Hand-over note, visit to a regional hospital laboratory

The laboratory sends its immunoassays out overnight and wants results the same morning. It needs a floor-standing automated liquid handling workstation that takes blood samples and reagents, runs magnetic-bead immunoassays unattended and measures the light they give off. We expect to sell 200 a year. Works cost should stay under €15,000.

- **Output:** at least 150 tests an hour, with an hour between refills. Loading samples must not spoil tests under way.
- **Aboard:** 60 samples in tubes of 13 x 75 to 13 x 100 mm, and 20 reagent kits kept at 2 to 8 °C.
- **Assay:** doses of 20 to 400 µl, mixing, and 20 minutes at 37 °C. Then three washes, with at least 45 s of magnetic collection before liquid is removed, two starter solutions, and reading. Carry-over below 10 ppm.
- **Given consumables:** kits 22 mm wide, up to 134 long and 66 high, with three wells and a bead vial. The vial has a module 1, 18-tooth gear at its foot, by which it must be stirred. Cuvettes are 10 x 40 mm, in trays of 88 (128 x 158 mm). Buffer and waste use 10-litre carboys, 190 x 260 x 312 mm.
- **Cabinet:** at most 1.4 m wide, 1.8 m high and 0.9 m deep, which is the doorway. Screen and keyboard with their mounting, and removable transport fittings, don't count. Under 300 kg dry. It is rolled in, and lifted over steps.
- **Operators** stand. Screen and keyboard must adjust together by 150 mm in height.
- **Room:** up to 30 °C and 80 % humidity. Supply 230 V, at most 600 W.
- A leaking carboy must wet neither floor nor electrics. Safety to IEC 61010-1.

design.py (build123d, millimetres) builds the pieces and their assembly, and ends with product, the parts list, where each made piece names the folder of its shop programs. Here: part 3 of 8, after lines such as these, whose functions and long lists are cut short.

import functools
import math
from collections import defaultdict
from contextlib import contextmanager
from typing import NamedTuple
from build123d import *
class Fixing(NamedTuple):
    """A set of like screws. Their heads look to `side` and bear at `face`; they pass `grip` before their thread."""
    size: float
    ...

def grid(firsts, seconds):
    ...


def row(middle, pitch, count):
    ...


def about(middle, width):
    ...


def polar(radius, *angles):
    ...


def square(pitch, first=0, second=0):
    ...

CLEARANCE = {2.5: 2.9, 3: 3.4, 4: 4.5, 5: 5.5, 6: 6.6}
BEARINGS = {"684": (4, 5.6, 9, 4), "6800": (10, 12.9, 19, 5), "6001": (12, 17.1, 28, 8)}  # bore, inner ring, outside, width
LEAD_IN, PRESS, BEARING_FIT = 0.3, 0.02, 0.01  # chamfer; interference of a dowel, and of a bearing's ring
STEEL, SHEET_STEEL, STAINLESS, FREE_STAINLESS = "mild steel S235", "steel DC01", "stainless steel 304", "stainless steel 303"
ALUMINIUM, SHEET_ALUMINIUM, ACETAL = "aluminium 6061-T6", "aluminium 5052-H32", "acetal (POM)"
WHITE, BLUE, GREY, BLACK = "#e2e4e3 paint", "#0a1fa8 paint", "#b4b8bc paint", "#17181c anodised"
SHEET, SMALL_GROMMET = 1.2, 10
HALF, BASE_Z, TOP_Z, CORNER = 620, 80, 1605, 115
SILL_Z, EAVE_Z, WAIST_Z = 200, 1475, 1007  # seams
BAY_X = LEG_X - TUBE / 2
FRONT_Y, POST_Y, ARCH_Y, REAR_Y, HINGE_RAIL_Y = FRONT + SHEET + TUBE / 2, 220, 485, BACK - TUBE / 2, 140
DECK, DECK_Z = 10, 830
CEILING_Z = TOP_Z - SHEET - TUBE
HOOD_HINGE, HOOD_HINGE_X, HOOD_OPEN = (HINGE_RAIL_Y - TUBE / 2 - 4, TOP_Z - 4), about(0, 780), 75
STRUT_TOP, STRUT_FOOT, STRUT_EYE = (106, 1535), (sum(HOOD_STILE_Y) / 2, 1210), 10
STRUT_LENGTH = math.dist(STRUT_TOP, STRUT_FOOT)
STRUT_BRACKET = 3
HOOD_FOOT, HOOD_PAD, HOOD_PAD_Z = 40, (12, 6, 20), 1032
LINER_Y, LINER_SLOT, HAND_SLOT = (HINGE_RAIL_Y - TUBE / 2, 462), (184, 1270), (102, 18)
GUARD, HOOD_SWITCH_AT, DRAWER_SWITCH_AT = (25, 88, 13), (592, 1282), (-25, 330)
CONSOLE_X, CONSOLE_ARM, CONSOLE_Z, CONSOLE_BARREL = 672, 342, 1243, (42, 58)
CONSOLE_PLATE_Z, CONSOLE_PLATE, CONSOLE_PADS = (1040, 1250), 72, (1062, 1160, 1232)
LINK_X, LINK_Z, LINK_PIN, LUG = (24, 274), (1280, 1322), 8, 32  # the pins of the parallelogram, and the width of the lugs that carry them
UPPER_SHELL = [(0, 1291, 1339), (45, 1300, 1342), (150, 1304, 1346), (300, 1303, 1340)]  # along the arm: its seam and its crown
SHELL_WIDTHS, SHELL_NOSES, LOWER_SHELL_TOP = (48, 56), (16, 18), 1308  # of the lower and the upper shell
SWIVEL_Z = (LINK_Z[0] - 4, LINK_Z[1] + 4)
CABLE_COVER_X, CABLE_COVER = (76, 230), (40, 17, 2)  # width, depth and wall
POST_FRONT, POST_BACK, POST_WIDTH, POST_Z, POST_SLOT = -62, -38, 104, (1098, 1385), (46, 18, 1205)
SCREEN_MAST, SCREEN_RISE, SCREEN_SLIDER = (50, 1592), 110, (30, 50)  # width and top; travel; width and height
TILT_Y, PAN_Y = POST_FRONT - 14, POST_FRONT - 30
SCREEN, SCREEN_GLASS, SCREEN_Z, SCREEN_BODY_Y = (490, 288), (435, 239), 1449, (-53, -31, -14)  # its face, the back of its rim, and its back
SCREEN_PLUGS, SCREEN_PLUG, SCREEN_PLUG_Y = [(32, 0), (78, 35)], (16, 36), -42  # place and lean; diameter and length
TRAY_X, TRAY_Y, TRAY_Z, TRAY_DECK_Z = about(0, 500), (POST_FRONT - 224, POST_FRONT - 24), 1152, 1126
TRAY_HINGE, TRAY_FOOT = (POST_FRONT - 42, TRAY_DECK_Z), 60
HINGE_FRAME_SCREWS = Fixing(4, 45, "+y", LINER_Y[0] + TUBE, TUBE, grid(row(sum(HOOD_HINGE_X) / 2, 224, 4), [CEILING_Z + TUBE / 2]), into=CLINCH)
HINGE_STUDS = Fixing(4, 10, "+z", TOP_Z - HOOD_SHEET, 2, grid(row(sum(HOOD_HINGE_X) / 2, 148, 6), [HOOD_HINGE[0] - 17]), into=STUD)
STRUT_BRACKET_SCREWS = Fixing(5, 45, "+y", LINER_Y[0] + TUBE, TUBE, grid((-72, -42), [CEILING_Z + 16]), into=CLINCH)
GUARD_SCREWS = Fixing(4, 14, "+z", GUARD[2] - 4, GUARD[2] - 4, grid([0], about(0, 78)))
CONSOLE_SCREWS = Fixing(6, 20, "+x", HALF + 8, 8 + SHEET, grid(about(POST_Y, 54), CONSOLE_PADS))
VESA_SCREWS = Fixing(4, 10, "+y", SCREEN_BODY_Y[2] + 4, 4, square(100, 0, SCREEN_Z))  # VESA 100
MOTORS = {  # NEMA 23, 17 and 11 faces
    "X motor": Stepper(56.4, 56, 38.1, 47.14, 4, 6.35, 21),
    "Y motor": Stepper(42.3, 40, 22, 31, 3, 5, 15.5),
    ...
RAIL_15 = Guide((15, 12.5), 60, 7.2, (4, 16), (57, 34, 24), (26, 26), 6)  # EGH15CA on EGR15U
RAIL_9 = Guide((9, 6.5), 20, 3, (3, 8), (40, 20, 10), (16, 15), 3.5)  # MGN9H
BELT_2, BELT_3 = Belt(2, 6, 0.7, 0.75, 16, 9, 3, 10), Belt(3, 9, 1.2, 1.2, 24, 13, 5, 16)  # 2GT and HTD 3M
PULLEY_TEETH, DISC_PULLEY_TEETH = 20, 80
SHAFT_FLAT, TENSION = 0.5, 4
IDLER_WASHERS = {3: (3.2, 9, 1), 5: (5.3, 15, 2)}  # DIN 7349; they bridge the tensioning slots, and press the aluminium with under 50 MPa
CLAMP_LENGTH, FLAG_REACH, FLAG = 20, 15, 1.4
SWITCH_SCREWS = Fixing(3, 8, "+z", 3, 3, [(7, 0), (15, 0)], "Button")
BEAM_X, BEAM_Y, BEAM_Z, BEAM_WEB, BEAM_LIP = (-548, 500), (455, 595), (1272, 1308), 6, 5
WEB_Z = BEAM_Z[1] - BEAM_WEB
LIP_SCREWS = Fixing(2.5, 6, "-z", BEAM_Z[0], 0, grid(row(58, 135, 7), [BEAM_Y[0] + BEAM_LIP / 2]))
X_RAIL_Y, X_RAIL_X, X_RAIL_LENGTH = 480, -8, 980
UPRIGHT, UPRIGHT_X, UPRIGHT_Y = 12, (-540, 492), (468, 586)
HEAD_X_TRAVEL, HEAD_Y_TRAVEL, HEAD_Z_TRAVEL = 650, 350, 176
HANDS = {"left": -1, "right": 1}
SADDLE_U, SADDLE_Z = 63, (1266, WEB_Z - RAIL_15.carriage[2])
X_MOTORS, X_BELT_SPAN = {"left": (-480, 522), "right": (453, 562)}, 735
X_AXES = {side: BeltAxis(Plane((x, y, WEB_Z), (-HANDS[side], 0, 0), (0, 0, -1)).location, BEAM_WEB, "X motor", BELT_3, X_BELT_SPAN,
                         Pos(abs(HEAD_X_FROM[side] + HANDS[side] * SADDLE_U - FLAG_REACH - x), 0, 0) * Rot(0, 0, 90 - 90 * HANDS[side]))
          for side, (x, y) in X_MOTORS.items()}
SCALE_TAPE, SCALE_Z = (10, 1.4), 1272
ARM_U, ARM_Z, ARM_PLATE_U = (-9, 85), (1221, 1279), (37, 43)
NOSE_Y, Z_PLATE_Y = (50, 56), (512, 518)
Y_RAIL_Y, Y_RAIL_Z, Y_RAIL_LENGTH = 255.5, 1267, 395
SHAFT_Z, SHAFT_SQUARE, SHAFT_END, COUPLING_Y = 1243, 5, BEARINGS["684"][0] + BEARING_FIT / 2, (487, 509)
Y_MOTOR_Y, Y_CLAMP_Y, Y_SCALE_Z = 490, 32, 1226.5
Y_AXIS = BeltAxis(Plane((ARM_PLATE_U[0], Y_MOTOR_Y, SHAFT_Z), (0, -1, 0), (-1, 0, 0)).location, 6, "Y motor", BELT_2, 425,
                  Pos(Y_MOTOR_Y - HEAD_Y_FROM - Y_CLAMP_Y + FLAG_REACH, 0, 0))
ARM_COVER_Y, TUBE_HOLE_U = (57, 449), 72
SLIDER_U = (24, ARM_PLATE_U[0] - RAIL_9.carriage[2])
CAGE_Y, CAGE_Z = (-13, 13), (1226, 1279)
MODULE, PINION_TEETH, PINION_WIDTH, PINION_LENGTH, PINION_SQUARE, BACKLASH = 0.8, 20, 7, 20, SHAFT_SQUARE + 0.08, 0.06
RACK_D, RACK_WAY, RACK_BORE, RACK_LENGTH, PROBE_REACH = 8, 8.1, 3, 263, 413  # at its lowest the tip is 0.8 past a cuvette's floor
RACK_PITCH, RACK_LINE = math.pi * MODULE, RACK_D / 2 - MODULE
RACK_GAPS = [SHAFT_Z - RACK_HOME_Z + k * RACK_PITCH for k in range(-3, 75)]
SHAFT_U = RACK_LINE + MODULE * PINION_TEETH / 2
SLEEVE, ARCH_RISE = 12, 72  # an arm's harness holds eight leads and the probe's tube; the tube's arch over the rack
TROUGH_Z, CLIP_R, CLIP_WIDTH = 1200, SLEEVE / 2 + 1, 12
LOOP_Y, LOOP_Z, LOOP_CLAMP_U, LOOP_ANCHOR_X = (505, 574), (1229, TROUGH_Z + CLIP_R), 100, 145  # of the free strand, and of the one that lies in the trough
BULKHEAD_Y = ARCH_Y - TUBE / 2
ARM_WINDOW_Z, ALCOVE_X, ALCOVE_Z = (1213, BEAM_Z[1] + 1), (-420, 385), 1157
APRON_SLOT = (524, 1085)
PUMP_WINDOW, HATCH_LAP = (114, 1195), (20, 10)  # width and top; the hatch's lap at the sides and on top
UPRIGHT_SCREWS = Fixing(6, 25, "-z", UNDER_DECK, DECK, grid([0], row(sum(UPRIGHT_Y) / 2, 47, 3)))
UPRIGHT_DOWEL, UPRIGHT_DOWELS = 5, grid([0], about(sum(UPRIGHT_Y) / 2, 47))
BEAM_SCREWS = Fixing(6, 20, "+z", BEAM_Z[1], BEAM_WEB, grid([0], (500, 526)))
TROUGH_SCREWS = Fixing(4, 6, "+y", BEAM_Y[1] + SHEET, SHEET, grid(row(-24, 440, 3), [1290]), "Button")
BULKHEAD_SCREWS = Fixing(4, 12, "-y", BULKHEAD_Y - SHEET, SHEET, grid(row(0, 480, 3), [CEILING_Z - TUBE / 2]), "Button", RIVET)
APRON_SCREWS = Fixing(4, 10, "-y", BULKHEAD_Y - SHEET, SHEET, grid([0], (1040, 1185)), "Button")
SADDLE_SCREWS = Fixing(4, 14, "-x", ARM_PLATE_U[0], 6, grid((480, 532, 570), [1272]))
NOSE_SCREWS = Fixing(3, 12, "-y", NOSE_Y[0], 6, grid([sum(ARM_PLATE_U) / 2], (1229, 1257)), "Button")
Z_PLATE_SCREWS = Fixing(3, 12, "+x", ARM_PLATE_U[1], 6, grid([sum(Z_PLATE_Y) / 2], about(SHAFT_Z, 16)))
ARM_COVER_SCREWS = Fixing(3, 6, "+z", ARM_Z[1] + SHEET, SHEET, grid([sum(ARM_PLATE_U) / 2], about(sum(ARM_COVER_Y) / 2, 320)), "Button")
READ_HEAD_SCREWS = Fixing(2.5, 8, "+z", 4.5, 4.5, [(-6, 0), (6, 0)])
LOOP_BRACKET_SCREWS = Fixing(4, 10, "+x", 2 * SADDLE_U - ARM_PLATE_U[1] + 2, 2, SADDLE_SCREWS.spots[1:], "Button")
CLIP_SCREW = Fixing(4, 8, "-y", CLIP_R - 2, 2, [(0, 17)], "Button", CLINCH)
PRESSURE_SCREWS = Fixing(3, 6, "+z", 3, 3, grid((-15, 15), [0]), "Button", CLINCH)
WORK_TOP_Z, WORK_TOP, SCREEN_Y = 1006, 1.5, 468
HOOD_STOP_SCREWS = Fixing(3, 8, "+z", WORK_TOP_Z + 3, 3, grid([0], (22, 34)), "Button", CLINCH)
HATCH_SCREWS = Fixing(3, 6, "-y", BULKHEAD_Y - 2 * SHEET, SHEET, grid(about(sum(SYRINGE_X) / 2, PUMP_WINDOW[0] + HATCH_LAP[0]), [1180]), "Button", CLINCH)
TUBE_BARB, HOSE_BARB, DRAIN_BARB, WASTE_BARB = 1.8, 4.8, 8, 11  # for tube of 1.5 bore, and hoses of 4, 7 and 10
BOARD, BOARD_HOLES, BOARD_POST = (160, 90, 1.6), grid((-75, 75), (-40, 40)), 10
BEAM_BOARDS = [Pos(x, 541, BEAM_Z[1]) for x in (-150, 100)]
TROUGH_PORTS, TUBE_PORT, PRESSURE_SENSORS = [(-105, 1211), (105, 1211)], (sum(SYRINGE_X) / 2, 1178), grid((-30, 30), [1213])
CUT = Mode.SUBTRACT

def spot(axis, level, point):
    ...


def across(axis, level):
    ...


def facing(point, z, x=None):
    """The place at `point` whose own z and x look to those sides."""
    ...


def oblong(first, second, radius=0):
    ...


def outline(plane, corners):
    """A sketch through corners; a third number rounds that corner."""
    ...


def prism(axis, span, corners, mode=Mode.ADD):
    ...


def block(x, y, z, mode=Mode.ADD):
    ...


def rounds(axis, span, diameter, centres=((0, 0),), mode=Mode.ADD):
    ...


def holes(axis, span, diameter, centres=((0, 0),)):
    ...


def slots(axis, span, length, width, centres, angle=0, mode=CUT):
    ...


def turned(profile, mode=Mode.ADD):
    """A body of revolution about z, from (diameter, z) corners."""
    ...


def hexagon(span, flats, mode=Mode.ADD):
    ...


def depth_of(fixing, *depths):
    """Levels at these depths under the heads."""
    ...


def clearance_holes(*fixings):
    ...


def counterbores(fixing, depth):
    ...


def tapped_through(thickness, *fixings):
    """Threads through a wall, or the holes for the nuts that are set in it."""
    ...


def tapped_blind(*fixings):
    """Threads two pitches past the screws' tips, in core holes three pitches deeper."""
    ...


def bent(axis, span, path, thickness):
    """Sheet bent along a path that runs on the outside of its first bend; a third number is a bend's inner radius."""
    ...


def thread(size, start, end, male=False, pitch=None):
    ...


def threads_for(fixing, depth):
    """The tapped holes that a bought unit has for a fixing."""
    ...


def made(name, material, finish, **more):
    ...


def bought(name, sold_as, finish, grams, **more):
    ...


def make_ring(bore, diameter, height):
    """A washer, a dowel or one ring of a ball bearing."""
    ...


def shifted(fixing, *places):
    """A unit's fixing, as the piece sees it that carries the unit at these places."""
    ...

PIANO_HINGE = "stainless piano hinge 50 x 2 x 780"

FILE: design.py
def piano_leaf(fixed):
    """One leaf with every second knuckle. The fixed leaf hangs down the hinge rail and carries the pin; the other lies under the hood's rim."""
    (y, z), count = HOOD_HINGE, 7
    pitch = (HOOD_HINGE_X[1] - HOOD_HINGE_X[0]) / count

    def strip(x, near, far):
        block(x, *(((y + 2, y + 4), (z - far, z - near)) if fixed else ((y - far, y - near), (z, z + 2))))
    with BuildPart() as leaf:
        strip(HOOD_HINGE_X, 4.5, 25)
        for x in row(sum(HOOD_HINGE_X) / 2, pitch, count)[not fixed::2]:
            rounds("x", about(x, pitch - 0.4), 7.8, [HOOD_HINGE])
            strip(about(x, pitch - 0.4), 1, 5)
        rounds("x", HOOD_HINGE_X, 3.9 if fixed else 4, [HOOD_HINGE], Mode.ADD if fixed else CUT)
        if fixed:
            tapped_through(2, HINGE_FRAME_SCREWS)
        else:
            clearance_holes(HINGE_STUDS)
    return leaf.part


@bought("Hood hinge fixed leaf", PIANO_HINGE, "stainless steel", 480)
def make_hood_hinge_fixed_leaf():
    return piano_leaf(True)


@bought("Hood hinge moving leaf", PIANO_HINGE, "stainless steel", 370)
def make_hood_hinge_moving_leaf():
    return piano_leaf(False)


@made("Strut bracket", SHEET_STEEL, "zinc steel")
def make_strut_bracket():
    ear = STRUT_EYE / 2 + STRUT_BRACKET
    with BuildPart() as bracket:
        bent("z", (STRUT_TOP[1] - 12, CEILING_Z + 26), [(-84, LINER_Y[0]), (ear, LINER_Y[0]), (ear, STRUT_TOP[0] - 11)], STRUT_BRACKET)
        prism("x", (0, ear), [(STRUT_TOP[0] - 11, STRUT_TOP[1] + 12), (LINER_Y[0] - 18, CEILING_Z + 26), (STRUT_TOP[0] - 11, CEILING_Z + 26)], CUT)
        holes("x", (STRUT_EYE / 2, ear), 6, [STRUT_TOP])
        tapped_through(STRUT_BRACKET, STRUT_BRACKET_SCREWS)
    return bracket.part


GAS_SPRING = "stainless gas spring 15/6, 300 N, stroke 70, with eyes"  # two give 40 N m against the open hood's 29, and are its stop; it sinks shut only from 12 degrees, with 0.5 J


@bought("Gas spring tube", GAS_SPRING, "stainless steel", 130)
def make_gas_spring_tube():
    with BuildPart() as tube:
        turned([(0, -6), (8, -6), (8, -50), (15, -50, 2), (15, -215, 2), (6.1, -215), (6.1, -120), (0, -120)])
        rounds("x", about(0, STRUT_EYE - 0.4), 16)
        holes("x", about(0, STRUT_EYE), 8.1)
    return tube.part


@bought("Gas spring rod", GAS_SPRING, "chrome", 55)
def make_gas_spring_rod():
    with BuildPart() as rod:
        rounds("z", (6 - STRUT_LENGTH, -130), 6)
        rounds("x", about(0, STRUT_EYE - 0.4), 16, [(0, -STRUT_LENGTH)])
        holes("x", about(0, STRUT_EYE), 8.1, [(0, -STRUT_LENGTH)])
    return rod.part


@bought("Shoulder screw", "shoulder screw ISO 7379 8 x 10, M6", "blackened steel", 11, threads=[thread(6, (0, 0, 0), (0, 0, -9), male=True)])
def make_shoulder_screw():
    with BuildPart() as screw:
        turned([(0, -9), (6, -9), (6, 0), (8, 0), (8, STRUT_EYE), (13, STRUT_EYE), (13, STRUT_EYE + 5.5), (0, STRUT_EYE + 5.5)])
        hexagon((STRUT_EYE + 2, STRUT_EYE + 5.5), 4, CUT)
    return screw.part


def hex_spacer(size, flats, length, stud, socket):
    with BuildPart() as spacer:
        hexagon((0, length), flats)
        rounds("z", (-stud, 0), size)
        holes("z", (length - socket, length), size)
    return spacer.part


def spacer_threads(size, length, stud, socket):
    return [thread(size, (0, 0, 0), (0, 0, -stud), male=True), thread(size, (0, 0, length), (0, 0, length - socket))]


@bought("Rubber buffer", "FOOT 10x3", "black rubber", 0.3)
def make_rubber_buffer():
    with BuildPart() as buffer:
        rounds("z", (-3, 0), 10)
    return buffer.part


@bought("Hood pad", "self-adhesive rubber pad 20 x 12 x 6", "grey rubber", 2, material="rubber")
def make_hood_pad():
    """It faces forward, square to the hood's swing."""
    width, thickness, height = HOOD_PAD
    with BuildPart() as pad:
        prism("y", (0, thickness), oblong(about(0, width), about(HOOD_PAD_Z, height), 2))
    return pad.part


@made("Hood stop", SHEET_STEEL, WHITE)
def make_hood_stop():
    width, face, height = HOOD_PAD
    with BuildPart() as stop:
        bent("x", about(0, width), [(face, HOOD_PAD_Z + height / 2), (face, WORK_TOP_Z), (face + 35, WORK_TOP_Z)], HOOD_STOP_SCREWS.grip)
        clearance_holes(HOOD_STOP_SCREWS)
    return stop.part


def guard_case():
    with BuildPart() as case:
        prism("z", (0, GUARD[2]), oblong(about(0, GUARD[0]), about(0, GUARD[1]), 3))
        clearance_holes(GUARD_SCREWS)
        counterbores(GUARD_SCREWS, GUARD[2] - GUARD_SCREWS.face)
    return case.part


@bought("Guard switch", "coded magnetic safety switch 88 x 25 x 13, 24 V, assured to 10 mm", "grey plastic", 60)
def make_guard_switch():
    return guard_case()


@bought("Guard magnet", "coded actuator magnet 88 x 25 x 13", "grey plastic", 45)
def make_guard_magnet():
    return guard_case()


# ---- Console ----

CONSOLE = "monitor and keyboard wall arm with gas spring lift, friction swivels, sliding and tilting screen mount and folding tray, 13 kg"
ARM_GREY, ARM_WHITE = "#c3c7cb paint", "#eceeef paint"


@bought("Console bracket", CONSOLE, ARM_WHITE, 900, material="aluminium A380")
def make_console_bracket():
    (diameter, height), axis = CONSOLE_BARREL, [(CONSOLE_X, POST_Y)]
    foot = CONSOLE_Z - height
    with BuildPart() as bracket:
        rounds("z", (foot, CONSOLE_Z), diameter, axis)
        fillet(bracket.edges().filter_by(GeomType.CIRCLE), 2)
        prism("x", depth_of(CONSOLE_SCREWS, 0, 8), oblong(about(POST_Y, CONSOLE_PLATE), CONSOLE_PLATE_Z, 10))
        prism("y", about(POST_Y, LUG), [(HALF + 4, foot - 70), (CONSOLE_X - 10, foot - 55, 12), (CONSOLE_X, foot), (CONSOLE_X, CONSOLE_Z - 4), (HALF + 4, CONSOLE_Z - 4)])
        rounds("z", (CONSOLE_Z, CONSOLE_Z + 30), 19.95, axis)
        clearance_holes(CONSOLE_SCREWS)
    return bracket.part


def link_pins(x):
    """An end of the parallelogram: two eyes, each with the pin of one shell."""
    rounds("y", about(0, LUG), 22, grid([x], LINK_Z))
    for z, width in zip(LINK_Z, SHELL_WIDTHS):
        rounds("y", about(0, width), LINK_PIN, [(x, z)])


def pivot_eyes(z, width):
    """A shell's two holes, each in a raised ring."""
    rounds("y", about(0, width + 1.5), 16, grid(LINK_X, [z]))
    holes("y", about(0, width + 2), LINK_PIN + 0.05, grid(LINK_X, [z]))


@bought("Console knuckle", CONSOLE, ARM_GREY, 400, material="aluminium A380")
def make_console_knuckle():
    diameter, neck, top = CONSOLE_BARREL[0], CONSOLE_Z + 18, LINK_Z[1] + 4
    with BuildPart() as knuckle:
        prism("y", about(0, diameter + 2), [(-12, neck - 4), (1, neck - 4), (1, top + 4), (-12, top - 4, 14), (-23, LINK_Z[0] + 12, 50)])
        fillet([edge for edge in knuckle.faces().filter_by(Axis.Y).edges() if edge.center().X < 0 and edge.center().Z > neck], 5)
        turned([(0, CONSOLE_Z), (diameter - 2, CONSOLE_Z), (diameter, CONSOLE_Z + 1), (diameter, CONSOLE_Z + 9, 6), (diameter - 8, neck), (0, neck)])
        prism("y", about(0, LUG), [(0, neck - 4), (8, neck - 4), (LINK_X[0] + 8, LINK_Z[0]), (LINK_X[0] + 8, top), (0, top)])
        link_pins(LINK_X[0])
        holes("z", (CONSOLE_Z, CONSOLE_Z + 31), 20)
    return knuckle.part


@bought("Console arm", CONSOLE, ARM_GREY, 1500, material="aluminium A380")
def make_console_arm():
    """The upper link: a crowned shell, whose skirt laps over the lower one."""
    width, nose, (near, far), z = SHELL_WIDTHS[1], SHELL_NOSES[1], LINK_X, LINK_Z[1]
    with BuildPart() as arm:
        loft([outline(across("x", x), [(-width / 2, seam, 1.5), (width / 2, seam, 1.5), (width / 2, crown, 11), (-width / 2, crown, 11)]) for x, seam, crown in UPPER_SHELL])
        prism("y", about(0, 2 * width), [(near - 10, z - 34), (far, z - 34), (far + nose, z - 8, nose), (far + nose, z + nose, nose), (sum(LINK_X) / 2, z + 45),
                                         (near - nose, z + nose - 2, nose), (near - nose, z - 8, nose)], Mode.INTERSECT)
        pivot_eyes(z, width)
        prism("x", (0, CONSOLE_ARM), oblong(about(0, SHELL_WIDTHS[0] + 0.4), (CONSOLE_Z, z - 9)), CUT)
        prism("x", (0, CONSOLE_ARM), oblong(about(0, LUG + 0.1), (CONSOLE_Z, z + 14)), CUT)
    return arm.part


@bought("Console link", CONSOLE, ARM_GREY, 760, material="aluminium A380")
def make_console_link():
    """The lower link: a trough with a round belly, in which the gas spring lies."""
    width, nose, (near, far), z = SHELL_WIDTHS[0], SHELL_NOSES[0], LINK_X, LINK_Z[0]
    with BuildPart() as link:
        prism("y", about(0, width), [(near - nose, z - nose, nose), (far + nose, z - nose, nose), (far + nose, z + 8, nose), (far + 8, LOWER_SHELL_TOP),
                                     (near - 8, LOWER_SHELL_TOP), (near - nose, z + 8, nose)])
        fillet([edge for edge in link.faces().filter_by(Axis.Y).edges() if edge.center().Z < LOWER_SHELL_TOP - 1], 6)
        pivot_eyes(z, width)
        prism("y", about(0, LUG + 0.1), [(0, CONSOLE_Z), (near + 20, CONSOLE_Z), (near + 20, z - nose + 4), (far - 20, z - nose + 4), (far - 20, CONSOLE_Z),
                                         (CONSOLE_ARM, CONSOLE_Z), (CONSOLE_ARM, LINK_Z[1]), (0, LINK_Z[1])], CUT)
    return link.part


@bought("Console cable cover", CONSOLE, "#e6e7e6 plastic", 40, material="ABS")
def make_console_cable_cover():
    (width, depth, wall), (near, far), top = CABLE_COVER, CABLE_COVER_X, LINK_Z[0] - SHELL_NOSES[0]
    with BuildPart() as cover:
        for inset, mode in ((0, Mode.ADD), (wall, CUT)):
            half, floor = width / 2 - inset, top - depth + inset
            prism("x", CABLE_COVER_X, [(2 - half, top), (-half, floor, 8 - inset), (half, floor, 8 - inset), (half - 2, top)], mode)
        prism("y", about(0, width), [(near, top), (near + 18, top - depth - 1), (far - 8, top - depth - 1), (far, top)], Mode.INTERSECT)
    return cover.part


@bought("Console head", CONSOLE, ARM_GREY, 300, material="aluminium A380")
def make_console_head():
    with BuildPart() as head:
        prism("z", SWIVEL_Z, [(LINK_X[1] - 8, -LUG / 2), (LINK_X[1] + 20, -LUG / 2), (CONSOLE_ARM, -10), (CONSOLE_ARM, 10), (LINK_X[1] + 20, LUG / 2), (LINK_X[1] - 8, LUG / 2)])
        rounds("z", SWIVEL_Z, LUG, [(CONSOLE_ARM, 0)])
        link_pins(LINK_X[1])
        holes("z", SWIVEL_Z, 16, [(CONSOLE_ARM, 0)])
    return head.part


def slider_foot(play, span, mode=Mode.ADD):
    """The T by which the screen's slider runs in the post."""
    neck, foot, (lip, floor) = 8 + play, SCREEN_SLIDER[0] / 2 + play, about(POST_FRONT + 6, 4 + 2 * play)
    prism("z", span, [(-neck, POST_FRONT), (neck, POST_FRONT), (neck, lip), (foot, lip), (foot, floor), (-foot, floor), (-foot, lip), (-neck, lip)], mode)


@bought("Console post", CONSOLE, ARM_WHITE, 1800, material="aluminium A380")
def make_console_post():
    half, (mast, top), (y, z), (low, high) = POST_WIDTH / 2, SCREEN_MAST, TRAY_HINGE, about(SCREEN_Z, SCREEN_SLIDER[1])
    with BuildPart() as post:
        prism("z", POST_Z, [(-half, POST_FRONT, 5), (half, POST_FRONT, 5), (half, POST_FRONT + 10, 5), (mast / 2, POST_BACK), (-mast / 2, POST_BACK), (-half, POST_FRONT + 10, 5)])
        prism("z", (POST_Z[1], top), oblong(about(0, mast), (POST_FRONT, POST_BACK), 4))
        for span in ((SWIVEL_Z[0] - 12, SWIVEL_Z[0] - 0.1), (SWIVEL_Z[1], SWIVEL_Z[1] + 12)):
            prism("z", span, [(-LUG / 2, POST_BACK), (LUG / 2, POST_BACK), (LUG / 2, LUG / 2, 15), (-LUG / 2, LUG / 2, 15)])
        rounds("z", (SWIVEL_Z[0] - 1, SWIVEL_Z[1] + 1), 15.95)
        prism("x", about(0, TRAY_FOOT), [(POST_FRONT, POST_Z[0]), (y - 46, z - 22, 4), (y - 46, z - 12), (y, z - 12), (y, z + 10), (POST_FRONT, z + 10)])
        rounds("x", about(0, TRAY_FOOT), 25, [TRAY_HINGE])
        rounds("x", about(0, TRAY_FOOT + 40), LINK_PIN, [TRAY_HINGE])
        slots("y", (POST_FRONT, POST_BACK), *POST_SLOT[:2], [(0, POST_SLOT[2])], 90)
        block(about(0, POST_SLOT[1] + 8), (POST_FRONT, POST_FRONT + 2), (POST_SLOT[2] + 12, POST_Z[1]), CUT)  # the sunk lid of its cable way
        slider_foot(0.05, (low, high + SCREEN_RISE), CUT)
    return post.part


@bought("Screen slider", CONSOLE, ARM_GREY, 120, material="aluminium A380")
def make_screen_slider():
    span = about(SCREEN_Z, SCREEN_SLIDER[1])
    with BuildPart() as slider:
        slider_foot(0, span)
        prism("y", (POST_FRONT - 4, POST_FRONT), oblong(about(0, 44), span, 4))
        for x in about(0, 36):
            slots("x", about(x, 7.9), 22, 18, [(TILT_Y + 2, SCREEN_Z)], mode=Mode.ADD)
        rounds("x", about(0, 36), LINK_PIN, [(TILT_Y, SCREEN_Z)])
    return slider.part


@bought("Screen yoke", CONSOLE, ARM_GREY, 80, material="aluminium A380")
def make_screen_yoke():
    """Two crossed friction barrels: one tilts, the other pans. The tilt pin is tight in the middle of its eye."""
    with BuildPart() as yoke:
        rounds("x", about(0, 28), 18, [(TILT_Y, SCREEN_Z)])
        block(about(0, 12), (PAN_Y, TILT_Y), about(SCREEN_Z, 16))
        for diameter, height in ((16, 28), (LINK_PIN, 44)):
            rounds("z", about(SCREEN_Z, height), diameter, [(0, PAN_Y)])
        for span, play in (((-14, -3), 0.05), ((-3, 3), -PRESS), ((3, 14), 0.05)):
            holes("x", span, LINK_PIN + play, [(TILT_Y, SCREEN_Z)])
    return yoke.part


@bought("Screen plate", CONSOLE, ARM_GREY, 200, material="aluminium A380")
def make_screen_plate():
    with BuildPart() as plate:
        prism("y", depth_of(VESA_SCREWS, 0, VESA_SCREWS.grip), oblong(about(0, 118), about(SCREEN_Z, 118), 8))
        for x in about(0, 50):
            prism("y", depth_of(VESA_SCREWS, 0, VESA_SCREWS.grip), oblong(about(x, 32), about(SCREEN_Z, 64), 8), CUT)
        for z in about(SCREEN_Z, 36):
            prism("z", about(z, 7.9), [(-8, VESA_SCREWS.face), (8, VESA_SCREWS.face), (8, 7, 6), (-8, 7, 6)])
        holes("z", about(SCREEN_Z, 44), LINK_PIN + 0.05)
        clearance_holes(VESA_SCREWS)
    return plate.part


@bought("Keyboard tray", CONSOLE, "#cdd0d3 plastic", 1900, material="ABS")
def make_keyboard_tray():
    """It lies on the post's foot, and folds up against the post on a friction hinge."""
    deck, top, (front, rear), (y, z) = TRAY_DECK_Z, TRAY_Z + 12, TRAY_Y, TRAY_HINGE
    with BuildPart() as tray:
        prism("z", (deck, top), oblong(TRAY_X, TRAY_Y, 16))
        fillet(tray.faces().sort_by(Axis.Z)[-1].edges(), 6)
        block(TRAY_X, (front, front + 2), about(TRAY_Z - 8, 2), CUT)  # the seam under the wrist rest
        prism("z", (TRAY_Z - 10, top), oblong((TRAY_X[0] + 20, TRAY_X[1] - 20), (front + 32, rear - 10), 5), CUT)
        loft([outline(across("z", level), oblong(about(0, width), (front + less, rear), 12)) for level, width, less in ((deck, 460, 8), (deck - 32, 270, 110))])
        prism("y", (front - 3, front + 30), oblong(about(0, 172), (deck - 22, deck + 10), 10))
        prism("z", (deck - 12, deck + 1), oblong((TRAY_X[1] - 60, TRAY_X[1] + 140), (front + 6, rear - 10), 24))
        prism("z", (deck - 4, deck + 12), oblong((TRAY_X[0] - 4, TRAY_X[0] + 20), (front + 6, rear - 60), 10))
        prism("x", about(0, TRAY_FOOT + 0.1), [(rear, top), (y - 14, top), (y - 14, z - 12), (y - 50, z - 12), (y - 50, 0), (rear, 0)], CUT)
        holes("x", about(0, TRAY_FOOT + 41), LINK_PIN + 0.05, [TRAY_HINGE])
    return tray.part


def screen_plugs():
    """Each plug's place on the screen's lower edge; it hangs along its own -z."""
    return [Pos(x, SCREEN_PLUG_Y, SCREEN_Z - SCREEN[1] / 2) * Rot(0, lean, 0) for x, lean in SCREEN_PLUGS]


@bought("Screen", "19.5 inch touch monitor with stylus, 12 V 25 W, VESA 100", "black plastic", 4900, threads=threads_for(VESA_SCREWS, 8))
def make_screen():
    (width, height), z, (face, rim, back) = SCREEN, SCREEN_Z, SCREEN_BODY_Y
    edge = width / 2
    with BuildPart() as screen:
        prism("y", (face, rim), oblong(about(0, width), about(z, height), 8))
        fillet(screen.faces().filter_by(Axis.Y).edges(), 2)
        loft([outline(across("y", y), oblong(about(0, width - less), about(z, height - less), 20)) for y, less in ((rim, 30), (back, 90))])
        block(about(0, SCREEN_GLASS[0]), (face, face + 1.5), about(z + 2, SCREEN_GLASS[1]), CUT)
        prism("y", about(SCREEN_PLUG_Y, 16), oblong((edge - 4, edge + 20), (z - 58, z + 6), 4))
        rounds("z", (z - 50, z + 88), 9, [(edge + 14, SCREEN_PLUG_Y)])
        with Locations(*screen_plugs()):
            Cylinder(SCREEN_PLUG[0] / 2, 2 * SCREEN_PLUG[1])
        tapped_through(8, VESA_SCREWS)
    return screen.part


@bought("Keyboard", "USB keyboard 440 x 130", "black plastic", 520)
def make_keyboard():
    with BuildPart() as keyboard:
        prism("z", (0, 15), oblong(about(0, 440), about(0, 130), 6))
        with Locations((0, 0, 18)):
            with GridLocations(19, 19, 22, 6):
                Box(15, 15, 6)
    return keyboard.part


@bought("Mouse", "wireless mouse", "black plastic", 85)
def make_mouse():
    with BuildPart() as mouse:
        for z, x, length, width in ((0, 0, 48, 28), (12, 0, 49, 30), (26, -3, 36, 23), (35, -6, 12, 8)):
            with BuildSketch(Plane.XY.offset(z)):
                with Locations((x, 0)):
                    Ellipse(length, width)
        loft()
    return mouse.part


def grommet(hole, sheet):
    with BuildPart() as ring:
        turned([(hole - 6, -2.5), (hole - 1, -2.5), (hole + 3, -0.5), (hole + 3, 0), (hole, 0), (hole, sheet), (hole + 5, sheet), (hole + 5, sheet + 2), (hole - 6, sheet + 2)])
    return ring.part


@bought("Panel grommet", "rubber grommet for a 25 mm hole", "black rubber", 3, material="rubber")
def make_panel_grommet():
    return grommet(25, SHEET)


@bought("Cord grip", "split rubber strain relief grommet for two 5 mm cables, 25 mm hole", "black rubber", 4, material="rubber")
def make_cord_grip():
    with BuildPart() as grip:
        add(grommet(25, SHEET))
        rounds("z", (-6, SHEET + 2), 22)
        holes("z", (-6, SHEET + 2), 5.2, grid(about(0, 7), [0]))
    return grip.part


@bought("Small grommet", "rubber grommet for a 10 mm hole", "black rubber", 0.6, material="rubber")
def make_small_grommet():
    return grommet(SMALL_GROMMET, SHEET)


# ---- Motors: the datum is the middle of the mounting face, and the shaft points to +z ----

def stator(name, brake=0, encoder=0):
    frame, length, pilot, pitch, screw, shaft, _ = MOTORS[name]
    with BuildPart() as motor:
        block(about(0, frame), about(0, frame), (-length - brake, 0))
        chamfer(motor.edges().filter_by(Axis.Z), frame / 14)
        rounds("z", (0, 1.6), pilot)
        block((frame / 2, frame / 2 + 5), (-8, 8), (1 - length, 9 - length))  # keyed JST socket
        if encoder:
            rounds("z", (-length - brake - encoder, -length - brake), 36)
        if screw > 3:
            holes("z", (-length, -5), 14, square(pitch + 2))
        holes("z", (-5, 0), 5 if screw > 3 else screw, square(pitch))
        holes("z", (3 - length, 2), shaft + 0.05)
        holes("z", (7 - length, -7), 0.52 * frame + 0.6)
    return motor.part


def rotor(name, flat=True):
    motor = MOTORS[name]
    with BuildPart() as shaft:
        rounds("z", (3 - motor.length, motor.reach), motor.shaft)
        rounds("z", (8 - motor.length, -8), 0.52 * motor.frame)
        if flat:
            block((motor.shaft / 2 - SHAFT_FLAT, 9), (-9, 9), (2.2, motor.reach), CUT)
    return shaft.part


def motor_threads(name):
    return [thread(MOTORS[name].screw, (x, y, 0), (x, y, -5)) for x, y in square(MOTORS[name].holes)]


def motor_screws(name, plate):
    motor = MOTORS[name]
    if motor.screw > 3:
        return Fixing(4, 10, "-z", -5, 5, square(motor.holes))
    return Fixing(motor.screw, 2 * round(plate / 2 + 1.7), "+z", plate, plate, square(motor.holes), "Button" if name == "Y motor" else "Cap")


def bores(place, span, diameter, spots=((0, 0),), mode=CUT):
    """Round holes along the z of a place."""
    with Locations(*[place * Pos(x, y, sum(span) / 2) for x, y in spots]):
        Cylinder(diameter / 2, span[1] - span[0], mode=mode)


def long_holes(place, span, diameter, spots=((0, 0),)):
    """Slots along the x of a place, in which a belt is tensioned."""
    with BuildSketch(Plane(place).offset(span[0])) as sketch:
        with Locations(*spots):
            SlotOverall(diameter + TENSION, diameter)
    extrude(sketch.sketch, span[1] - span[0], mode=CUT)


def motor_seat(name, place, plate, cut=bores):
    motor = MOTORS[name]
    cut(place, (0, plate), motor.pilot + (0.15 if motor.screw > 3 else 0.25))
    cut(place, (0, plate), motor.screw if motor.screw > 3 else CLEARANCE[motor.screw], square(motor.holes))


X_MOTOR, Y_MOTOR = "NEMA 23 stepper motor 1.0 N m, 2 A", "NEMA 17 stepper motor 0.45 N m, 1.5 A, short shaft"
Z_MOTOR, DECK_MOTOR = "NEMA 17 stepper motor 0.3 N m, 1.3 A, with 24 V spring brake and optical encoder", "NEMA 17 stepper motor 0.45 N m, 1.5 A"


@bought("X motor", X_MOTOR, "black paint", 540)
def make_x_motor():
    return stator("X motor")


@bought("X motor rotor", X_MOTOR, "steel", 160)
def make_x_motor_rotor():
    return rotor("X motor")


@bought("Y motor", Y_MOTOR, "black paint", 220, threads=motor_threads("Y motor"))
def make_y_motor():
    return stator("Y motor")


@bought("Y motor rotor", Y_MOTOR, "steel", 60)
def make_y_motor_rotor():
    return rotor("Y motor")


@bought("Z motor", Z_MOTOR, "black paint", 390, threads=motor_threads("Z motor"))
def make_z_motor():
    return stator("Z motor", brake=26, encoder=11)


@bought("Z motor rotor", Z_MOTOR, "steel", 55)
def make_z_motor_rotor():
    return rotor("Z motor")


@bought("Deck motor", DECK_MOTOR, "black paint", 220, threads=motor_threads("Deck motor"))
def make_deck_motor():
    return stator("Deck motor")


@bought("Deck motor rotor", DECK_MOTOR, "steel", 62)
def make_deck_motor_rotor():
    return rotor("Deck motor")


# ---- Guides: the datum is under the middle of the rail or carriage, which runs along x ----

def rail_screws(guide, length, every=1):
    count = int((length - 10) // guide.pitch) + 1
    stations = [x for k, x in enumerate(row(0, guide.pitch, count)) if min(k, count - 1 - k) % every == 0]
    return Fixing(*guide.screw, "+z", guide.seat, guide.seat, grid(stations, [0]))


def rail_section(guide, play=0):
    half, top = guide.rail[0] / 2 + play, guide.rail[1]
    side = [(half, 0), (half, 0.55 * top), (half - 0.1 * top, 0.65 * top), (half - 0.1 * top, 0.72 * top), (half, 0.82 * top), (half, top + 8 * play)]
    return side + [(-y, z) for y, z in side[::-1]]


def rail(guide, length):
    screws = rail_screws(guide, length)
    with BuildPart() as bar:
        prism("x", about(0, length), rail_section(guide))
        clearance_holes(screws)
        counterbores(screws, guide.rail[1] - guide.seat)
    return bar.part


def carriage_screws(guide, grip, length, head="Cap"):
    return Fixing(guide.screw[0], length, "+z", guide.carriage[2] + grip, grip, grid(*[about(0, pitch) for pitch in guide.holes]), head)


def carriage(guide):
    length, width, height = guide.carriage
    with BuildPart() as slider:
        block(about(0, length), about(0, width - 0.6), (0.2 * height, height - 0.4))
        block(about(0, 0.72 * length), about(0, width), (0.2 * height, height))
        prism("x", about(0, length), rail_section(guide, 0.03), CUT)
        tapped_through(guide.thread, carriage_screws(guide, 0, 0))
    return slider.part


GUIDE_15, GUIDE_9 = "linear guide EGH15CA with wipers on rail EGR15U", "linear guide MGN9H with wipers on rail MGNR9"


@bought("Large carriage", GUIDE_15, "steel", 150, threads=threads_for(carriage_screws(RAIL_15, 0, 0), RAIL_15.thread))
def make_large_carriage():
    return carriage(RAIL_15)


@bought("Small carriage", GUIDE_9, "steel", 26, threads=threads_for(carriage_screws(RAIL_9, 0, 0), RAIL_9.thread))
def make_small_carriage():
    return carriage(RAIL_9)


# ---- Belt drives: a pulley's datum lies in the belt's middle plane ----

def pitch_radius(belt, teeth=PULLEY_TEETH):
    return teeth * belt.pitch / (2 * math.pi)


def flanged_wheel(belt, teeth, bore):
    seat = 2 * pitch_radius(belt, teeth) - belt.back
    rim, track = belt.flange + 2 * pitch_radius(belt, teeth - PULLEY_TEETH), belt.width * 7 / 12
    turned([(bore, -track - 0.75), (rim, -track - 0.75), (rim, -track), (seat, -track), (seat, track), (rim, track), (rim, track + 0.75), (bore, track + 0.75)])
    with PolarLocations(seat / 2, teeth):
        Box(0.7 * belt.pitch, 0.45 * belt.pitch, 2 * track, mode=CUT)


def hub_screw(belt):
    """Size and level of a pulley's set screw."""
    size = belt.pitch + 1
    return size, size / 2 + 1 - belt.hub


def pulley(belt, teeth, bore, hub):
    size, level = hub_screw(belt)
    with BuildPart() as wheel:
        flanged_wheel(belt, teeth, bore)
        turned([(bore, -belt.hub), (hub, -belt.hub), (hub, -belt.width * 7 / 12), (bore, -belt.width * 7 / 12)])
        holes("x", (0, hub / 2), size, [(0, level)])
    return wheel.part


def pulley_thread(belt, bore, hub):
    size, level = hub_screw(belt)
    return [thread(size, (hub / 2, 0, level), (bore / 2, 0, level))]


def belt_plane(belt):
    """How far the belt's middle lies from the face that its idler stands on."""
    return belt.stand - belt.width * 7 / 12 - 1


def idler(belt):
    with BuildPart() as wheel:
        flanged_wheel(belt, PULLEY_TEETH, 1.6 * belt.axle + 0.05)
    return wheel.part


def timing_belt(belt, span, teeth=PULLEY_TEETH):
    """Its back, about the pitch line. The teeth, which lie in the grooves of wheels and clamp, are left out"""
    small, large = pitch_radius(belt), pitch_radius(belt, teeth)
    (x, y), = polar(1, 90 + math.degrees(math.asin((large - small) / span)))
    with BuildPart() as loop:
        with BuildSketch():
            for grow, mode in ((belt.back / 2, Mode.ADD), (-belt.back / 2, CUT)):
                a, b = small + grow, large + grow
                with BuildLine():
                    near = ThreePointArc((a * x, a * y), (-a, 0), (a * x, -a * y))
                    far = ThreePointArc((span + b * x, -b * y), (span + b, 0), (span + b * x, b * y))
                    Line(near @ 1, far @ 0)
                    Line(far @ 1, near @ 0)
                make_face(mode=mode)
        extrude(amount=belt.width / 2, both=True)
    return loop.part


@bought("X pulley", "timing pulley HTD 3M, 20 teeth, bore 6.35", "aluminium", 14, material=ALUMINIUM, threads=pulley_thread(BELT_3, 6.35, 20))
def make_x_pulley():
    return pulley(BELT_3, PULLEY_TEETH, 6.35, 20)


@bought("Motor pulley", "timing pulley 2GT, 20 teeth, bore 5", "aluminium", 5, material=ALUMINIUM, threads=pulley_thread(BELT_2, 5, 16))
def make_motor_pulley():
    return pulley(BELT_2, PULLEY_TEETH, 5, 16)


LARGE_IDLER, SMALL_IDLER = "toothed idler pulley HTD 3M, 20 teeth, on two shielded ball bearings", "toothed idler pulley 2GT, 20 teeth, on two shielded ball bearings"


@bought("X idler", LARGE_IDLER, "aluminium", 11)
def make_x_idler():
    return idler(BELT_3)


def idler_sleeve(belt):
    return make_ring(belt.axle + 0.05, 1.6 * belt.axle, belt.stand - IDLER_WASHERS[belt.axle][2])


@bought("X idler sleeve", LARGE_IDLER, "steel", 4)
def make_x_idler_sleeve():
    return idler_sleeve(BELT_3)


@bought("X idler washer", "heavy steel washer DIN 7349 5.3, 200 HV", "zinc steel", 2.4, material=STEEL)
def make_x_idler_washer():
    return make_ring(*IDLER_WASHERS[BELT_3.axle])


@bought("Idler", SMALL_IDLER, "aluminium", 4)
def make_idler():
    return idler(BELT_2)

@bought("Idler sleeve", SMALL_IDLER, "steel", 1)
def make_idler_sleeve():
    return idler_sleeve(BELT_2)


@bought("Idler washer", "heavy steel washer DIN 7349 3.2, 200 HV", "zinc steel", 0.4, material=STEEL)
def make_idler_washer():
    return make_ring(*IDLER_WASHERS[BELT_2.axle])


@bought("Home switch", "slotted optical switch 5 V, 3 mm gap", "black plastic", 3)
def make_home_switch():
    with BuildPart() as switch:
        block((-2.5, 19), (-4.5, 4.5), (0, SWITCH_SCREWS.grip))
        for y in (-3.1, 3.1):
            block((-2.5, 2.5), about(y, 2.8), (0, 8.5))
        clearance_holes(SWITCH_SCREWS)
    return switch.part


def clamp_screws(belt, grip, length, head="Cap"):
    return Fixing(3, length, "-z", -grip, grip, grid([0], about(0, 4.5 * belt.pitch)), head)


def clamp_slit(axis, guide):
    """From the floor of a belt clamp's slit to its mouth."""
    gap, width = guide.carriage[2], axis.belt.width
    floor = gap - belt_plane(axis.belt) - axis.spacer - width / 2 - 0.2
    return floor, min(gap - 2, floor + width + 2)


def clamp_block(axis, guide):
    """A belt clamp before it is slit. Two rows of holes become the grooves for the teeth, so that it serves either strand.

    The two flags point to +x; the datum is on its seat, under the belt.
    """
    belt, lane, slit, flag_top = axis.belt, pitch_radius(axis.belt), clamp_slit(axis, guide), guide.carriage[2] - 4
    groove, (inner, outer), (back, front) = 0.6 * belt.pitch, about(lane, FLAG), about(0, CLAMP_LENGTH)
    screws, tip, top, throat = clamp_screws(belt, 8, 16), FLAG_REACH + 2, slit[1], round(0.62 * inner, 1)
    with BuildPart() as clamp:
        prism("z", (0, max(top, flag_top)), [(back, -outer), (tip, -outer), (tip, -inner), (front, -inner, throat), (front, inner, throat), (tip, inner), (tip, outer), (back, outer)])
        block((front, tip) if top > flag_top else (back, front), (-outer, outer), (top, flag_top), CUT)
        for hand in (-1, 1):
            holes("z", slit, groove, grid(row(hand * belt.pitch / 4, belt.pitch, (CLAMP_LENGTH - 2) // belt.pitch), [hand * ((belt.back - groove) / 2 + belt.tooth + 0.1)]))
        if top > screws.length:
            tapped_blind(screws)
        else:
            tapped_through(top, screws)
    return clamp.part


def belt_clamp(axis, guide):
    """Pushed edgewise over the belt. The sawn slit is as narrow as the belt's back, and the teeth lock in its grooves to their full height."""
    with BuildPart() as clamp:
        add(clamp_block(axis, guide))
        block(about(0, CLAMP_LENGTH), about(0, axis.belt.back), clamp_slit(axis, guide), CUT)
    return clamp.part


def idler_screw(axis):
    grip = axis.belt.stand + axis.spacer + axis.plate
    return Fixing(axis.belt.axle, 5 * math.ceil((grip + 1.5 * axis.belt.axle) / 5), "+z", grip - axis.plate, grip, [(axis.span, 0)], "Button")


def switch_seat(place, plate):
    bores(place, (-plate, 0), SWITCH_SCREWS.size, SWITCH_SCREWS.spots)
    bores(place, (-plate, 0), 5.5)


def belt_axis_holes(axis):
    motor_seat(axis.motor, axis.place * Pos(0, 0, -axis.plate), axis.plate)
    switch_seat(axis.place * axis.switch, axis.plate)
    long_holes(axis.place, (-axis.plate, 0), CLEARANCE[axis.belt.axle], [(axis.span, 0)])


# ---- Pipetting gantry ----

X_RAIL = facing((X_RAIL_X, X_RAIL_Y, WEB_Z), "-z")
Y_RAIL = facing((ARM_PLATE_U[0], Y_RAIL_Y, Y_RAIL_Z), "-x")
Z_MOTOR_SEAT = facing((SHAFT_U, Z_PLATE_Y[1], SHAFT_Z), "-y", "-x")
X_CARRIAGE_SCREWS = shifted(carriage_screws(RAIL_15, 7, 12), facing((SADDLE_U, X_RAIL_Y, WEB_Z), "-z"))
CAGE_SCREWS = shifted(carriage_screws(RAIL_9, 32, 35), facing((ARM_PLATE_U[0], 0, Y_RAIL_Z), "-x"))
X_CLAMPS = {side: facing((SADDLE_U, y - pitch_radius(BELT_3), SADDLE_Z[1]), "+z", "+x" if HANDS[side] < 0 else "-x") for side, (x, y) in X_MOTORS.items()}
X_CLAMP_SCREWS = clamp_screws(BELT_3, 8, 16)
Y_CLAMP = facing((SLIDER_U[1], Y_CLAMP_Y, SHAFT_Z + pitch_radius(BELT_2)), "+x", "-y")
Y_CLAMP_SCREWS = shifted(clamp_screws(BELT_2, 3, 10, "Button"), Y_CLAMP)
X_READ_HEAD = facing((SADDLE_U, BEAM_Y[1] - BEAM_LIP - 10, SCALE_Z), "+y")
Y_READ_HEAD = facing((SLIDER_U[1], 26, Y_SCALE_Z), "+x")
ARM_CLIP = Pos(LOOP_CLAMP_U, LOOP_Y[0], LOOP_Z[0])
LOOP_BRACKET_Z = (LOOP_Z[0] + CLIP_SCREW.spots[0][1] + LOOP_BRACKET_SCREWS.spots[0][1]) / 2
TROUGH_CLIPS = [facing((hand * LOOP_ANCHOR_X, LOOP_Y[1], LOOP_Z[1]), "-y", "-x") for hand in HANDS.values()]
PRESSURE_SEATS = [facing(spot("y", BEAM_Y[1] + SHEET, at), "+y") for at in PRESSURE_SENSORS]


def at_uprights(fixing):
    return shifted(fixing, *[Pos(x, 0, 0) for x in UPRIGHT_X])


@made("Gantry upright", ALUMINIUM, "anodised aluminium")
def make_gantry_upright():
    with BuildPart() as upright:
        prism("x", about(0, UPRIGHT), oblong((BULKHEAD_Y, UPRIGHT_Y[1] + 3), (DECK_Z, WEB_Z), 2))
        slots("x", about(0, UPRIGHT), 120, 44, [(sum(UPRIGHT_Y) / 2, 1110)], 90)
        prism("x", about(0, UPRIGHT), oblong((LOOP_Y[0] - CLIP_R - 1, LOOP_Y[1] + CLIP_R), (TROUGH_Z - 1, 1258), 6), CUT)  # the harness's loop rolls through
        tapped_blind(UPRIGHT_SCREWS, BEAM_SCREWS, APRON_SCREWS)
        holes("z", (DECK_Z, DECK_Z + 13), UPRIGHT_DOWEL + PRESS, UPRIGHT_DOWELS)
    return upright.part


def beam_section():
    """A channel, with a box over the rail: outline and hollow."""
    (front, rear), (lip, top), box = BEAM_Y, BEAM_Z, about(X_RAIL_Y - 1, 24)
    return ([(front, lip), (front + BEAM_LIP, lip), (front + BEAM_LIP, WEB_Z), (rear - BEAM_LIP, WEB_Z), (rear - BEAM_LIP, SADDLE_Z[0]), (rear, SADDLE_Z[0]),
             (rear, top), (box[1], top), (box[1], top + 40), (box[0], top + 40), (box[0], top), (front, top)],
            [corner[:2] for corner in oblong((box[0] + 4, box[1] - 4), (top, top + 36))])


@made("Beam", "aluminium 6063-T6", BLACK)
def make_beam():
    with BuildPart() as beam:
        for corners, mode in zip(beam_section(), (Mode.ADD, CUT)):
            prism("x", BEAM_X, corners, mode)
        tapped_through(BEAM_WEB, shifted(rail_screws(RAIL_15, X_RAIL_LENGTH), X_RAIL))
        tapped_through(BEAM_LIP, TROUGH_SCREWS)
        tapped_blind(LIP_SCREWS)
        clearance_holes(at_uprights(BEAM_SCREWS))
        for axis in X_AXES.values():
            belt_axis_holes(axis)
        for place in BEAM_BOARDS:
            bores(place, (-BEAM_WEB, 0), 3, BOARD_HOLES)
    return beam.part


@made("Cable trough", SHEET_STEEL, WHITE)
def make_cable_trough():
    rear, under = BEAM_Y[1] + SHEET, TROUGH_Z - SHEET
    with BuildPart() as trough:
        bent("x", (UPRIGHT_X[0] + 8, UPRIGHT_X[1] - 8), [(BULKHEAD_Y + 4, under), (rear, under), (rear, WEB_Z)], SHEET)
        clearance_holes(TROUGH_SCREWS)
        tapped_through(SHEET, shifted(PRESSURE_SCREWS, *PRESSURE_SEATS), shifted(CLIP_SCREW, *TROUGH_CLIPS))
        slots("y", (BEAM_Y[1], rear), 64, 12, TROUGH_PORTS)
    return trough.part


@made("Loop bracket", SHEET_ALUMINIUM, BLACK)
def make_loop_bracket():
    sheet, clip = LOOP_BRACKET_SCREWS.grip, shifted(CLIP_SCREW, ARM_CLIP)
    side, front = LOOP_BRACKET_SCREWS.face - sheet, LOOP_Y[0] + CLIP_R
    with BuildPart() as bracket:
        bent("z", (LOOP_BRACKET_Z, SADDLE_Z[1] + 1), [(side, LOOP_BRACKET_SCREWS.spots[-1][0] + 8), (side, front), (LOOP_CLAMP_U + 8, front)], sheet)
        clearance_holes(LOOP_BRACKET_SCREWS)
        tapped_through(sheet, clip._replace(spots=[(LOOP_CLAMP_U, LOOP_BRACKET_SCREWS.spots[0][1])]))
        mirror(about=across("z", LOOP_BRACKET_Z))  # turned over, it serves the other arm
    return bracket.part


@bought("Harness clip", "P-clip DIN 3016 for 12 mm, band 12 wide, M4", "blackened steel", 6, material=STEEL)
def make_harness_clip():
    with BuildPart() as clip:
        rounds("x", about(0, CLIP_WIDTH), 2 * CLIP_R)
        prism("y", depth_of(CLIP_SCREW, 0, CLIP_SCREW.grip), oblong(about(0, CLIP_WIDTH), (1, CLIP_SCREW.spots[0][1] + 6), 2))
        holes("x", about(0, CLIP_WIDTH), SLEEVE)
        clearance_holes(CLIP_SCREW)
    return clip.part


@bought("Pressure sensor", "flow-through pressure sensor 3.3 V, -1 to 4 bar, with barbs for 1.5 mm bore", "black plastic", 15)
def make_pressure_sensor():
    with BuildPart() as sensor:
        prism("z", (0, PRESSURE_SCREWS.grip), oblong((-20, 20), (-6, 6), 3))
        prism("z", (0, 12), oblong((-9, 9), (-11, 11), 2))
        rounds("z", (12, 18), TUBE_BARB, grid([0], (-6, 6)))
        clearance_holes(PRESSURE_SCREWS)
    return sensor.part


@made("Bulkhead", SHEET_STEEL, WHITE)
def make_bulkhead():
    """The arms' roots run in a recess under the beam, which the trough lines in the same white."""
    sheet, edge, foot, end = (BULKHEAD_Y - SHEET, BULKHEAD_Y), BAY_X - 1, WAIST_Z + 2, UPRIGHT_X[1] - UPRIGHT / 2 - 4
    with BuildPart() as wall:
        prism("y", sheet, [(-edge, foot), (ALCOVE_X[0], foot), (ALCOVE_X[0], ALCOVE_Z, 3), (ALCOVE_X[1], ALCOVE_Z, 3), (ALCOVE_X[1], foot), (edge, foot), (edge, CEILING_Z - 1),
                           (-edge, CEILING_Z - 1), (-edge, ARM_WINDOW_Z[1]), (BEAM_X[1] + 1, ARM_WINDOW_Z[1], 1), (BEAM_X[1] + 1, BEAM_Z[0] - 1, 1),
                           (end, BEAM_Z[0] - 1, 1), (end, ARM_WINDOW_Z[0], 1), (-edge, ARM_WINDOW_Z[0])])
        prism("y", sheet, oblong(about(TUBE_PORT[0], PUMP_WINDOW[0]), (foot, PUMP_WINDOW[1]), 3), CUT)
        slots("y", sheet, *HAND_SLOT, [APRON_SLOT], 90)
        clearance_holes(BULKHEAD_SCREWS, at_uprights(APRON_SCREWS))
        tapped_through(SHEET, HATCH_SCREWS)
    return wall.part


@made("Pump hatch", SHEET_STEEL, WHITE)
def make_pump_hatch():
    """With it and its own two screws off, a syringe pump draws straight out to the front, and is unplugged there."""
    sheet = depth_of(HATCH_SCREWS, 0, SHEET)
    with BuildPart() as hatch:
        prism("y", sheet, oblong(about(TUBE_PORT[0], PUMP_WINDOW[0] + 2 * HATCH_LAP[0]), (ALCOVE_Z, PUMP_WINDOW[1] + HATCH_LAP[1]), 3))
        holes("y", sheet, 25, [TUBE_PORT])
        clearance_holes(HATCH_SCREWS)
    return hatch.part


@bought("X rail", GUIDE_15, "steel", 1220)
def make_x_rail():
    return rail(RAIL_15, X_RAIL_LENGTH)


@bought("Y rail", GUIDE_9, "steel", 150)
def make_y_rail():
    return rail(RAIL_9, Y_RAIL_LENGTH)


@bought("X belt", "timing belt HTD 1530-3M-9", "black rubber", 34, material="rubber")
def make_x_belt():
    return timing_belt(BELT_3, X_BELT_SPAN)


@bought("Y belt", "timing belt 890-2GT-6", "black rubber", 8, material="rubber")
def make_y_belt():
    return timing_belt(BELT_2, Y_AXIS.span)


@made("X belt clamp", ALUMINIUM, BLACK)
def make_x_belt_clamp():
    return belt_clamp(X_AXES["left"], RAIL_15)


@made("Y belt clamp", ALUMINIUM, BLACK)
def make_y_belt_clamp():
    return belt_clamp(Y_AXIS, RAIL_9)


def scale_tape(length):
    with BuildPart() as tape:
        block(about(0, length), about(0, SCALE_TAPE[0]), (0, SCALE_TAPE[1]))
    return tape.part


@bought("X scale", "self-adhesive magnetic scale 10 x 940", "steel", 60, material=STAINLESS)
def make_x_scale():
    return scale_tape(940)


@bought("Y scale", "self-adhesive magnetic scale 10 x 370", "steel", 24, material=STAINLESS)
def make_y_scale():
    return scale_tape(HEAD_Y_TRAVEL + 20)


@bought("Read head", "magnetic scale read head 5 V, 5 micron", "black plastic", 4)
def make_read_head():
    with BuildPart() as head:
        prism("z", (0, 8), oblong((-10, 10), (-4.5, 4.5), 1))
        clearance_holes(READ_HEAD_SCREWS)
        counterbores(READ_HEAD_SCREWS, 4)
    return head.part


@made("Saddle", ALUMINIUM, BLACK)
def make_saddle():
    sides = about(SADDLE_U, 2 * (SADDLE_U - ARM_PLATE_U[1]))
    with BuildPart() as saddle:
        block(sides, (BEAM_Y[0] + BEAM_LIP + 1, X_READ_HEAD.position.Y), SADDLE_Z)
        for screws in (X_CARRIAGE_SCREWS, shifted(X_CLAMP_SCREWS, *X_CLAMPS.values())):
            clearance_holes(screws)
            counterbores(screws, 6)
        tapped_blind(SADDLE_SCREWS, SADDLE_SCREWS._replace(side="+x", face=sides[1] + SADDLE_SCREWS.grip), shifted(READ_HEAD_SCREWS, X_READ_HEAD))
    return saddle.part


@made("Arm plate", ALUMINIUM, BLACK)
def make_arm_plate():
    (low, high), lip, rear = ARM_Z, (BEAM_Y[0] - 1.5, BEAM_Y[0] + BEAM_LIP + 4), 578
    with BuildPart() as plate:
        prism("x", ARM_PLATE_U, [(NOSE_Y[1], low), (rear - 40, low), (rear, low + 40), (rear, SADDLE_Z[1] - 0.6), (lip[1], SADDLE_Z[1] - 0.6), (lip[1], BEAM_Z[0] - 5, 2),
                                 (lip[0], BEAM_Z[0] - 5, 2), (lip[0], high), (NOSE_Y[1], high)])
        tapped_through(Y_AXIS.plate, shifted(rail_screws(RAIL_9, Y_RAIL_LENGTH, 3), Y_RAIL))
        belt_axis_holes(Y_AXIS)
        clearance_holes(SADDLE_SCREWS, Z_PLATE_SCREWS)
        tapped_blind(NOSE_SCREWS, ARM_COVER_SCREWS)
    return plate.part


@made("Arm nose", ALUMINIUM, BLACK)
def make_arm_nose():
    with BuildPart() as nose:
        prism("y", NOSE_Y, [(ARM_U[0], ARM_Z[0] - 1, 2), (ARM_U[1], ARM_Z[0] - 1, 2), (ARM_U[1], ARM_Z[1] + 3, 8), (ARM_U[0], ARM_Z[1] + 3, 2)])
        holes("y", NOSE_Y, BEARINGS["684"][2] - BEARING_FIT, [(SHAFT_U, SHAFT_Z)])
        clearance_holes(NOSE_SCREWS)
    return nose.part


@made("Arm cover", SHEET_ALUMINIUM, BLACK)
def make_arm_cover():
    top = ARM_Z[1] + SHEET
    with BuildPart() as cover:
        bent("y", ARM_COVER_Y, [(SLIDER_U[1] + 2, top), (ARM_U[1] - 2, top, 2), (ARM_U[1] - 2, ARM_Z[0])], SHEET)
        clearance_holes(ARM_COVER_SCREWS)
        holes("z", (ARM_Z[1], top), SMALL_GROMMET, [(TUBE_HOLE_U, sum(ARM_COVER_Y) / 2)])
    return cover.part


@made("Z motor plate", ALUMINIUM, BLACK)
def make_z_motor_plate():
    with BuildPart() as plate:
        prism("y", Z_PLATE_Y, oblong((ARM_U[0] - 1, ARM_PLATE_U[0]), about(SHAFT_Z, 44), 2))
        motor_seat("Z motor", Z_MOTOR_SEAT, 6)
        tapped_blind(Z_PLATE_SCREWS)
    return plate.part


@made("Slider plate", ALUMINIUM, BLACK)
def make_slider_plate():
    rear = Y_CLAMP_Y + CLAMP_LENGTH / 2
    with BuildPart() as plate:
        prism("x", SLIDER_U, [(CAGE_Y[0], 1254, 1), (6, 1254, 3), (6, ARM_Z[0], 2), (rear, ARM_Z[0], 2), (rear, 1260, 2), (CAGE_Y[1], 1264, 3), (CAGE_Y[1], CAGE_Z[1], 1), (CAGE_Y[0], CAGE_Z[1], 1)])
        clearance_holes(CAGE_SCREWS, Y_CLAMP_SCREWS)
        tapped_through(3, shifted(READ_HEAD_SCREWS, Y_READ_HEAD))
    return plate.part


@made("Pinion cage", ACETAL, "black plastic")
def make_pinion_cage():
    with BuildPart() as cage:
        block((ARM_U[0], SLIDER_U[0]), CAGE_Y, (CAGE_Z[0], CAGE_Z[1] + 1))
        holes("z", (CAGE_Z[0], CAGE_Z[1] + 1), RACK_WAY)
        holes("y", CAGE_Y, 18, [(SHAFT_U, SHAFT_Z)])
        for seat in ((CAGE_Y[0], -5), (5, CAGE_Y[1])):
            holes("y", seat, BEARINGS["6800"][2] - 0.04, [(SHAFT_U, SHAFT_Z)])
        clearance_holes(CAGE_SCREWS)
        counterbores(CAGE_SCREWS, 5)
    return cage.part


def involute_teeth(module, teeth, backlash):
    pitch = module * teeth / 2
    base, root = pitch * math.cos(math.radians(20)), pitch - 1.25 * module

    def half_angle(radius):
        unwound = [math.tan(a) - a for a in (math.radians(20), math.acos(min(base / radius, 1)))]
        return math.degrees((math.pi * module / 2 - backlash) / (2 * pitch) + unwound[0] - unwound[1])
    radii = (root, base, (base + pitch) / 2, pitch, pitch + module / 2, pitch + module)
    flank = [(r, -half_angle(r)) for r in radii] + [(r, half_angle(r)) for r in radii[::-1]]
    return [polar(r, 360 * k / teeth + a)[0] for k in range(teeth) for r, a in flank]


@made("Pinion", "brass C360", "brass")
def make_pinion():
    seat, end, shoulder = BEARINGS["6800"][0] + BEARING_FIT, PINION_LENGTH / 2, PINION_LENGTH / 2 - BEARINGS["6800"][3]
    journal = [(0, end), (seat - 2 * LEAD_IN, end), (seat, end - LEAD_IN), (seat, shoulder), (12, shoulder)]
    with BuildPart() as pinion:
        turned(journal + [(d, -z) for d, z in journal[::-1]])
        prism("z", about(0, PINION_WIDTH), involute_teeth(MODULE, PINION_TEETH, BACKLASH))
        block(about(0, PINION_SQUARE), about(0, PINION_SQUARE), (-end, end), CUT)
    return pinion.part


@made("Square shaft", FREE_STAINLESS, "stainless steel")
def make_square_shaft():
    length = sum(COUPLING_Y) / 2 - NOSE_Y[0] - 2
    with BuildPart() as shaft:
        block(about(0, SHAFT_SQUARE), about(0, SHAFT_SQUARE), (6, length - 11))
        turned([(0, 0), (SHAFT_END - 2 * LEAD_IN, 0), (SHAFT_END, LEAD_IN), (SHAFT_END, length - LEAD_IN), (SHAFT_END - 2 * LEAD_IN, length), (0, length)])
    return shaft.part


@bought("Shaft coupling", "beam coupling 14 x 22, bores 4 and 5", "aluminium", 8, material=ALUMINIUM, threads=[thread(3, (7, 0, z), (2, 0, z)) for z in (4, 18)])
def make_shaft_coupling():
    with BuildPart() as coupling:
        turned([(5, 0), (14, 0), (14, 22), (SHAFT_END, 22), (SHAFT_END, 11.5), (5, 11.5)])
        holes("x", (0, 7), 3, [(0, 4), (0, 18)])
    return coupling.part


@made("Probe rack", STAINLESS, "stainless steel")
def make_probe_rack():
    lean = math.tan(math.radians(20))
    gap = [(RACK_LINE + rise, hand * (RACK_PITCH / 4 + rise * lean)) for rise, hand in ((-1.25 * MODULE, -1), (1.1 * MODULE, -1), (1.1 * MODULE, 1), (-1.25 * MODULE, 1))]
    with BuildPart() as rack:
        turned(oblong((RACK_BORE, RACK_D), (-RACK_LENGTH, 0)))
        with BuildSketch(Plane.XZ):
            with Locations(*grid([0], RACK_GAPS)):
                Polygon(*gap, align=None)
        extrude(amount=RACK_D, both=True, mode=CUT)
    return rack.part
